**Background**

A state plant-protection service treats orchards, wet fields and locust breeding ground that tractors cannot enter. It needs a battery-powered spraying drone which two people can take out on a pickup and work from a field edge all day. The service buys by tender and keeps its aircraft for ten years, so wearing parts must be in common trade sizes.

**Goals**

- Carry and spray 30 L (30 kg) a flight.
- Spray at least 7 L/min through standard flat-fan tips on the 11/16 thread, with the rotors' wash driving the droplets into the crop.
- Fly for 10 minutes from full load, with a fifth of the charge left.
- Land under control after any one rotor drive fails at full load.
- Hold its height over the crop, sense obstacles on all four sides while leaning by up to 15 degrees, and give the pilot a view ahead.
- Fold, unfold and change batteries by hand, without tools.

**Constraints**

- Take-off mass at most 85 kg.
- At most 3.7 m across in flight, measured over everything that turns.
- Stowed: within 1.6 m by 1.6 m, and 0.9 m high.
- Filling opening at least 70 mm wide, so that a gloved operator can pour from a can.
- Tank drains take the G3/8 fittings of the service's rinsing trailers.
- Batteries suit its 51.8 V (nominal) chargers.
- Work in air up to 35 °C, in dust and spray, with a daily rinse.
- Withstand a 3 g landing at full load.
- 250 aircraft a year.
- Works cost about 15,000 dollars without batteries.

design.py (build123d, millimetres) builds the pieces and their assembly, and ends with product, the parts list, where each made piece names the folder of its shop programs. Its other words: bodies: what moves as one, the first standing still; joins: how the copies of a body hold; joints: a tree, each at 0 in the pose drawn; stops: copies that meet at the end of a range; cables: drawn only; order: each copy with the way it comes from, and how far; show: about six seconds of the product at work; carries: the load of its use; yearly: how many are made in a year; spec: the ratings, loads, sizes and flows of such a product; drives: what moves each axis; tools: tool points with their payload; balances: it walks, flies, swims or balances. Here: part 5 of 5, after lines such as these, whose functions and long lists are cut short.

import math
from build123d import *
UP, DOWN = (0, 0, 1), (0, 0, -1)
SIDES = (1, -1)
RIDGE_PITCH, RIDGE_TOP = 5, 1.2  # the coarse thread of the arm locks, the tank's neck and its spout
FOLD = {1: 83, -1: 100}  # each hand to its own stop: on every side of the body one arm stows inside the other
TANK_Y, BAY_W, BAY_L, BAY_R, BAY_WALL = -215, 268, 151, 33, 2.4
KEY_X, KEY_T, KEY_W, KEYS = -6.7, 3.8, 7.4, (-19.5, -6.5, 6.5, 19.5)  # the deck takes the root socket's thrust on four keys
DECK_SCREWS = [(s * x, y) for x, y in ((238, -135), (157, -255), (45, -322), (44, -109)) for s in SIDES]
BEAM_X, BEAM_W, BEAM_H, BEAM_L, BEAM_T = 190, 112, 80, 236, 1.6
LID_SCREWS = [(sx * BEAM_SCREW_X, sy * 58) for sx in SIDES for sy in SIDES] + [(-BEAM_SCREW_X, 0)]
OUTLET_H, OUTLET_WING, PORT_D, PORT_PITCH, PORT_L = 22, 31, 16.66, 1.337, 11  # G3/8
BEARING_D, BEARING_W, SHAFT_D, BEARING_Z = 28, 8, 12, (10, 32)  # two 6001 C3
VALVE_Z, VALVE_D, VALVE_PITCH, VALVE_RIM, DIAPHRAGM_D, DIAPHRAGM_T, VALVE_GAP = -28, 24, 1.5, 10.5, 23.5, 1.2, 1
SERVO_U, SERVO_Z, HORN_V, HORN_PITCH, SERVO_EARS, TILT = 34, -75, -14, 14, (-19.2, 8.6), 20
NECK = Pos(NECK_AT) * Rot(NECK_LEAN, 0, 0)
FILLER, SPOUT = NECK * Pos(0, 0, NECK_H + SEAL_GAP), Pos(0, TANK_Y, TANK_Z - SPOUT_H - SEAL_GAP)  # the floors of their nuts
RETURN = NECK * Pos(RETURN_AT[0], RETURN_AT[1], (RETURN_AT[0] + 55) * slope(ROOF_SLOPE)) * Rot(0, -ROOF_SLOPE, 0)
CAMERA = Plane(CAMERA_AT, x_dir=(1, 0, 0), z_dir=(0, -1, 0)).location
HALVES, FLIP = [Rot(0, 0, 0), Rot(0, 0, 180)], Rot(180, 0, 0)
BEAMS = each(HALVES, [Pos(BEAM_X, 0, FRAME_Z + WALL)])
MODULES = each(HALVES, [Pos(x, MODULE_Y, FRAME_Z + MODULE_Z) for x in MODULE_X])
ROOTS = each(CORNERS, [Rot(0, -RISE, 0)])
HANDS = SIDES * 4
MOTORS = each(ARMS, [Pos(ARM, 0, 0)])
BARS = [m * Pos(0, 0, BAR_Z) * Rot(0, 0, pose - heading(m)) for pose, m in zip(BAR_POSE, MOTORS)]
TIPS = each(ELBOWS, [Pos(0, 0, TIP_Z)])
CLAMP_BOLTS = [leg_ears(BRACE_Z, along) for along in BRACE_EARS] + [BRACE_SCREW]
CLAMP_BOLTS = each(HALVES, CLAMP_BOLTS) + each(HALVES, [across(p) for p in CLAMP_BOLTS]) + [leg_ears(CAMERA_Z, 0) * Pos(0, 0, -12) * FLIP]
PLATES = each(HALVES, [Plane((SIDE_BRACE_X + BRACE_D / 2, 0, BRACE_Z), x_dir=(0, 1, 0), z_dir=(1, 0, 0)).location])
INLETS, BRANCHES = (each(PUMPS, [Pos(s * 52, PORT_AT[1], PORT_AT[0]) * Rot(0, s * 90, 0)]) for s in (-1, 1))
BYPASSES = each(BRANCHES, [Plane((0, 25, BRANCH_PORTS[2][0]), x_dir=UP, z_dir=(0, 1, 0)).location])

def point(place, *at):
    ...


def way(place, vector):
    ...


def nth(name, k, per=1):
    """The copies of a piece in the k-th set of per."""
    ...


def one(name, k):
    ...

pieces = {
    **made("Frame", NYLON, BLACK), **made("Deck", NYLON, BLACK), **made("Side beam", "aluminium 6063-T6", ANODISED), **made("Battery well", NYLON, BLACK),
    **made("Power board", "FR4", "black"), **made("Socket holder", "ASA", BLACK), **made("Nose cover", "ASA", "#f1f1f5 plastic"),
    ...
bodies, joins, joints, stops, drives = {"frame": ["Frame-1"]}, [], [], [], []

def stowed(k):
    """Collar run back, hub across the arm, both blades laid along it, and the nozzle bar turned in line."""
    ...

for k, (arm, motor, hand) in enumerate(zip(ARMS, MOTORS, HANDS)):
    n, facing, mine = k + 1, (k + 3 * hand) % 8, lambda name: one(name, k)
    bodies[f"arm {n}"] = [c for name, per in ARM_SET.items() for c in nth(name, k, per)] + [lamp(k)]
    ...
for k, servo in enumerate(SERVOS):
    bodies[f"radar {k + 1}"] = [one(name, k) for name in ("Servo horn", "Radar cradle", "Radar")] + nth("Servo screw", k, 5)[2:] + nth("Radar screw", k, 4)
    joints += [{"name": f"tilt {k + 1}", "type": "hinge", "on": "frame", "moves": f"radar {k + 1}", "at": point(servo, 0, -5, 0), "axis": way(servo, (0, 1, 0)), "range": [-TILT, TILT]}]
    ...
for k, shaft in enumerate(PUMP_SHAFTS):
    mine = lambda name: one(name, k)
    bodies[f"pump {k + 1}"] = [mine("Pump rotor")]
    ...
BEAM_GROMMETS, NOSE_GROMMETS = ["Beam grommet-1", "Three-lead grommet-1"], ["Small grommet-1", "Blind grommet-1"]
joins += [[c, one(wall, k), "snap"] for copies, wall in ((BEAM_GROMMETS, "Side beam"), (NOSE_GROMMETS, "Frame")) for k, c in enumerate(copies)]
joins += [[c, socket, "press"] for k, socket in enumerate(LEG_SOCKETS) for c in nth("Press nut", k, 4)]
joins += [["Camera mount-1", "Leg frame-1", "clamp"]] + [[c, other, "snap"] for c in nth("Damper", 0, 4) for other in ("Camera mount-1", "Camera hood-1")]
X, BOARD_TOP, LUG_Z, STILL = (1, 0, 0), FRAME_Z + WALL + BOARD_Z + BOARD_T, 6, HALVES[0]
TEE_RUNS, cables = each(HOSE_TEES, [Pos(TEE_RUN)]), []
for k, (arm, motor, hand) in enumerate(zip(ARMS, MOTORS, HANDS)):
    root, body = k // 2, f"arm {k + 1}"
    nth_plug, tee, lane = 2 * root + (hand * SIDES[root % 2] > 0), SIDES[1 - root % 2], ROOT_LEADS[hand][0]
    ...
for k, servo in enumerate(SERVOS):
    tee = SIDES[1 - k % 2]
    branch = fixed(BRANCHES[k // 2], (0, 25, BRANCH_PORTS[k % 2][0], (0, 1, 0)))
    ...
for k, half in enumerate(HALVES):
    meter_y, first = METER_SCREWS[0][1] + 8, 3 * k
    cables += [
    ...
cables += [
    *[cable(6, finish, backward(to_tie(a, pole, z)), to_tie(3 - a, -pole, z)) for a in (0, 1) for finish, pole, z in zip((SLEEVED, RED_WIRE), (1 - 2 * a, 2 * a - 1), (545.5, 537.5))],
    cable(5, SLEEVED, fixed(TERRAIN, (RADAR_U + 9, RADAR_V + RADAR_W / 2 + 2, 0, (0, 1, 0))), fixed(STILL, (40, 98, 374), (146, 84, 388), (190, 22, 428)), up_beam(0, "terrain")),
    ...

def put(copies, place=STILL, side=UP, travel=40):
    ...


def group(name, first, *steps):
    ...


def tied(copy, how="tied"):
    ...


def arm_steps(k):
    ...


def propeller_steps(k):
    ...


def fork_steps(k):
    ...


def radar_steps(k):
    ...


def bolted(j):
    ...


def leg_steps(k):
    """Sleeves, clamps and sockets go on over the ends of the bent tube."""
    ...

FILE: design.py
def pump_steps(k):
    plate, mine = PLATES[k], lambda name: one(name, k)
    return [group(f"pump {k + 1}", mine("Pump plate"), put(mine("Flow meter"), plate, DOWN, 10), put(nth("Meter screw", k, 2), plate, UP, 12), put([mine("Pump " + part) for part in ("case", "rotor")], plate, UP, 15),
                  put(nth("Pump screw", k, 4), plate, UP, 15), put(nth("Pump nut", k, 4), plate, DOWN, 10), put(mine("Pump elbow"), INLETS[k], UP, 20), put(mine("Pump branch"), BRANCHES[k], UP, 20),
                  put(mine("Bypass valve"), BYPASSES[k], UP, 18)),
            put(f"@pump {k + 1}", plate), put(nth("Brace saddle", k, 2), plate, DOWN, 25), put(nth("Saddle screw", k, 8), plate, UP, 15)]


def beam_steps(k):
    beam, mine = BEAMS[k], lambda name: one(name, k)
    return [group(f"board {k + 1}", mine("Power board"), put(nth("Motor plug", k, 4) + nth("Tie plug", k, 2), beam, UP, 12)),
            group(f"beam {k + 1}", mine("Side beam"), put(BEAM_GROMMETS[k], beam, DOWN, 8), put(f"@board {k + 1}", beam, (0, 1, 0), BEAM_L + 5)), put(f"@beam {k + 1}", beam, UP, 90)]


def closing_steps(k):
    """Deck and lid go on when every lead is plugged in; the pack's lugs are screwed down last, through the hatch."""
    beam, mine = BEAMS[k], lambda name: one(name, k)
    return [put([mine("Deck seal"), mine("Bay seal")], STILL, UP, 10), group(f"deck {k + 1}", mine("Deck"), put(nth("Beam bush", k, 8)[:4] + [mine("Latch insert")], STILL, UP, 10)),
            put(f"@deck {k + 1}", STILL, UP, 15), put(nth("Beam screw", k, 8)[:4] + nth("Deck screw", k, len(DECK_SCREWS)), STILL, UP, 20),
            put(mine("Lid gasket"), beam, UP, 10), put(mine("Beam lid"), beam, UP, 10), put(mine("Holder gasket"), beam, UP, 10),
            group(f"socket {k + 1}", mine("Socket holder"), put(mine("Battery socket"), beam, (-1, 0, 0), 30), tied(mine("Holder potting"), "poured")),
            put(f"@socket {k + 1}", beam, UP, 10), put(nth("Lid screw", k, len(LID_SCREWS)) + nth("Holder screw", k, 2), beam, UP, 14)]


def tank_steps(k):
    half, mine = HALVES[k], lambda name: one(name, k)
    below = [nth("Foot insert", k, 4), nth("Tank foot", k, 4), nth("Foot screw", k, 4), mine("Level switch"), mine("Strainer")]
    screwed = lambda copy, place, side: {**put(copy, half * place, side, 30), "lead": RIDGE_PITCH, "at": point(half * place)}
    return [group(f"cap {k + 1}", mine("Filler cap"), put(mine("Cap gasket"), half * NECK, DOWN, 30), put(mine("Relief valve"), half * NECK, UP, 12)),
            group(f"tank {k + 1}", mine("Tank"), *[put(copies, half, DOWN, 60) for copies in below], screwed(mine("Outlet"), SPOUT, DOWN), put(mine("Outlet fitting"), half, DOWN, 12),
                  *[put(mine(name), half * RETURN, UP, 12) for name in ("Return bush", "Return fitting")], screwed(f"@cap {k + 1}", FILLER, UP)),
            put(f"@tank {k + 1}", half, UP, 470), put(mine("Tank latch"), half, UP, 10), put(mine("Latch knob"), half, UP, 15)]


order = [{"put": ["Frame-1"]}, *beam_steps(0), put("Frame-2", STILL, (0, 1, 0), 60), *beam_steps(1), put(nth("Large grommet", 0, 4) + NOSE_GROMMETS, STILL, DOWN, 8),
         *[put(nth("Cover nut", k, 4), half, (0, 1, 0), 6) for k, half in enumerate(HALVES)], *[put([c for k in range(2) for c in nth(name, k, 8)[4:]], STILL, DOWN, 15) for name in ("Beam bush", "Beam screw")],
         group("well", "Battery well-1", put("Terrain radar-1", STILL, DOWN, 10), put(nth("Terrain screw", 0, 4), STILL, UP, 12)), put("@well", STILL, DOWN, 20),
         *[put(nth(name, 0, 8), STILL, DOWN, 15) for name in ("Well bush", "Well screw")], *[put(one("Root socket", k), STILL, UP, 90) for k in range(4)], *leg_steps(0), *leg_steps(1),
         group("gear", "@leg 1", put(nth("Cross brace", 0, 2), STILL, (-1, 0, 0)), put("@leg 2", STILL, (-1, 0, 0)), *[step for j in range(len(CLAMP_BOLTS)) for step in bolted(j)]),
         put("@gear", STILL, DOWN), put(nth("Corner limiter", 0, 16), STILL, UP, 85), put(nth("Corner bolt", 0, 16), STILL, UP, 90), *pump_steps(0), *pump_steps(1)]
for k, root in enumerate(ROOTS):
    order += [tied(one(name, k), "poured") for name in ("Beam seal", "Root seal")]
    order += [put(one("Root wedge", k), root, X, 15), put(one("Ring nut", k), root, X, 25), put(one("Root tube", k), root, X, 100), put(nth("Root screw", k, 8)[:2], root, UP, 20)]
order += [put([name + "-1" for name in ("Flight controller", "Bus hub", "Positioning receiver", "Radio")] + nth("Power module", 0, 2), STILL, UP, 80), put(nth("Module screw", 0, 2 * len(MODULES)), STILL, UP, 80)]
for k in range(4):
    order += fork_steps(k) + arm_steps(2 * k) + arm_steps(2 * k + 1) + [put(one("Hose tee", k), ROOTS[k], DOWN, 8), put(one("Tee screw", k), ROOTS[k], DOWN, 12)] + radar_steps(k)
order += [put(nth("Damper", 0, 4), CAMERA, UP, 10), put("Camera hood-1", CAMERA, UP, 10), put("Camera-1", CAMERA, UP, 30), *[put(c, CAMERA, (s, 0, 0), 10) for c, s in zip(("Camera knob-1", "Camera screw-1"), SIDES)]]
order += closing_steps(0) + closing_steps(1) + [tied(c, "poured") for c in nth("Key shim", 0, 4 * len(KEYS))]
for k, half in enumerate(HALVES):
    order += [put(one("Nose cover", k), half, (0, -1, 0)), put(nth("Cover screw", k, 4), half, (0, -1, 0), 30), *tank_steps(k), put(one("Battery", k), half, UP, 380), tied(one("Pack strap", k))]
order += [step for k in range(8) for step in propeller_steps(k)]

SPIN = {**{f"rotor {k + 1}": hand for k, hand in enumerate(HANDS)}, "pump 1": 1, "pump 2": 1}


def flying(turns, tilt):
    """Rotors and pumps run; the radars keep level as the aircraft leans."""
    return {"move": {**{joint: 360 * turns * hand for joint, hand in SPIN.items()}, **{f"tilt {k + 1}": tilt * lean for k, lean in enumerate((1, -1, -1, 1))}}, "seconds": 1, "steady": True}


STOWED = {joint: value for k in range(8) for joint, value in stowed(k).items()}
show = [{"move": STOWED, "seconds": 0.8},
        *[{"move": {f"fold {k + 1}": FOLD[hand] * shut for k in range(8) if HANDS[k] == hand}, "seconds": 0.7} for hand, shut in ((-1, 1), (1, 1), (1, 0), (-1, 0))],
        {"move": dict.fromkeys(STOWED, 0), "seconds": 0.8}, flying(2, TILT), flying(4, -TILT), flying(6, 0)]

product = {
    "name": "Eight-rotor crop sprayer, 30 L",
    "yearly": 250,
    "pieces": pieces,
    "bodies": bodies,
    "joins": joins,
    "joints": joints,
    "stops": stops,
    "drives": drives,
    "balances": True,  # in flight, by its flight controller; on the ground it stands on its skids
    "tools": [{"on": one("Tank", k), "at": point(half, 0, TANK_Y, 450), "payload_kg": 15} for k, half in enumerate(HALVES)],
    "carries": [{"on": ["Tank-1", "Tank-2"], "newtons": 300}],
    "cables": cables,
    "order": order,
    "show": show,
    "spec": {"grams": 45000, "volts": 51.8,  # 27 kg empty and two packs of 9 kg, estimated
             "mates": [["Outlet-1", "G3/8"]],
             "loads": [{"in": "Tank-1", "bar": 0.1}, {"in": "Nozzle tee-1", "bar": 4.8},  # the vented tank's own head at 2 g; the pump's highest pressure
                       *[{"on": one("Motor mount", k), "newtons": 216, "way": way(MOTORS[k], UP), "at": point(MOTORS[k], 0, 0, BEARING_Z[0])} for k in (0, 1)]],  # full thrust
             "flows": [{"of": "water", "bar": 0.1, "in": point(NECK, 0, 0, 30), "out": point(SPOUT, 0, 0, -PORT_L - 10), "bore": 2.5},
                       {"of": "water", "bar": 2.2, "in": point(BARS[0], 7, 0, VALVE_Z + 3), "out": point(TIPS[0], 0, 0, -10), "bore": 2.5}]},
}
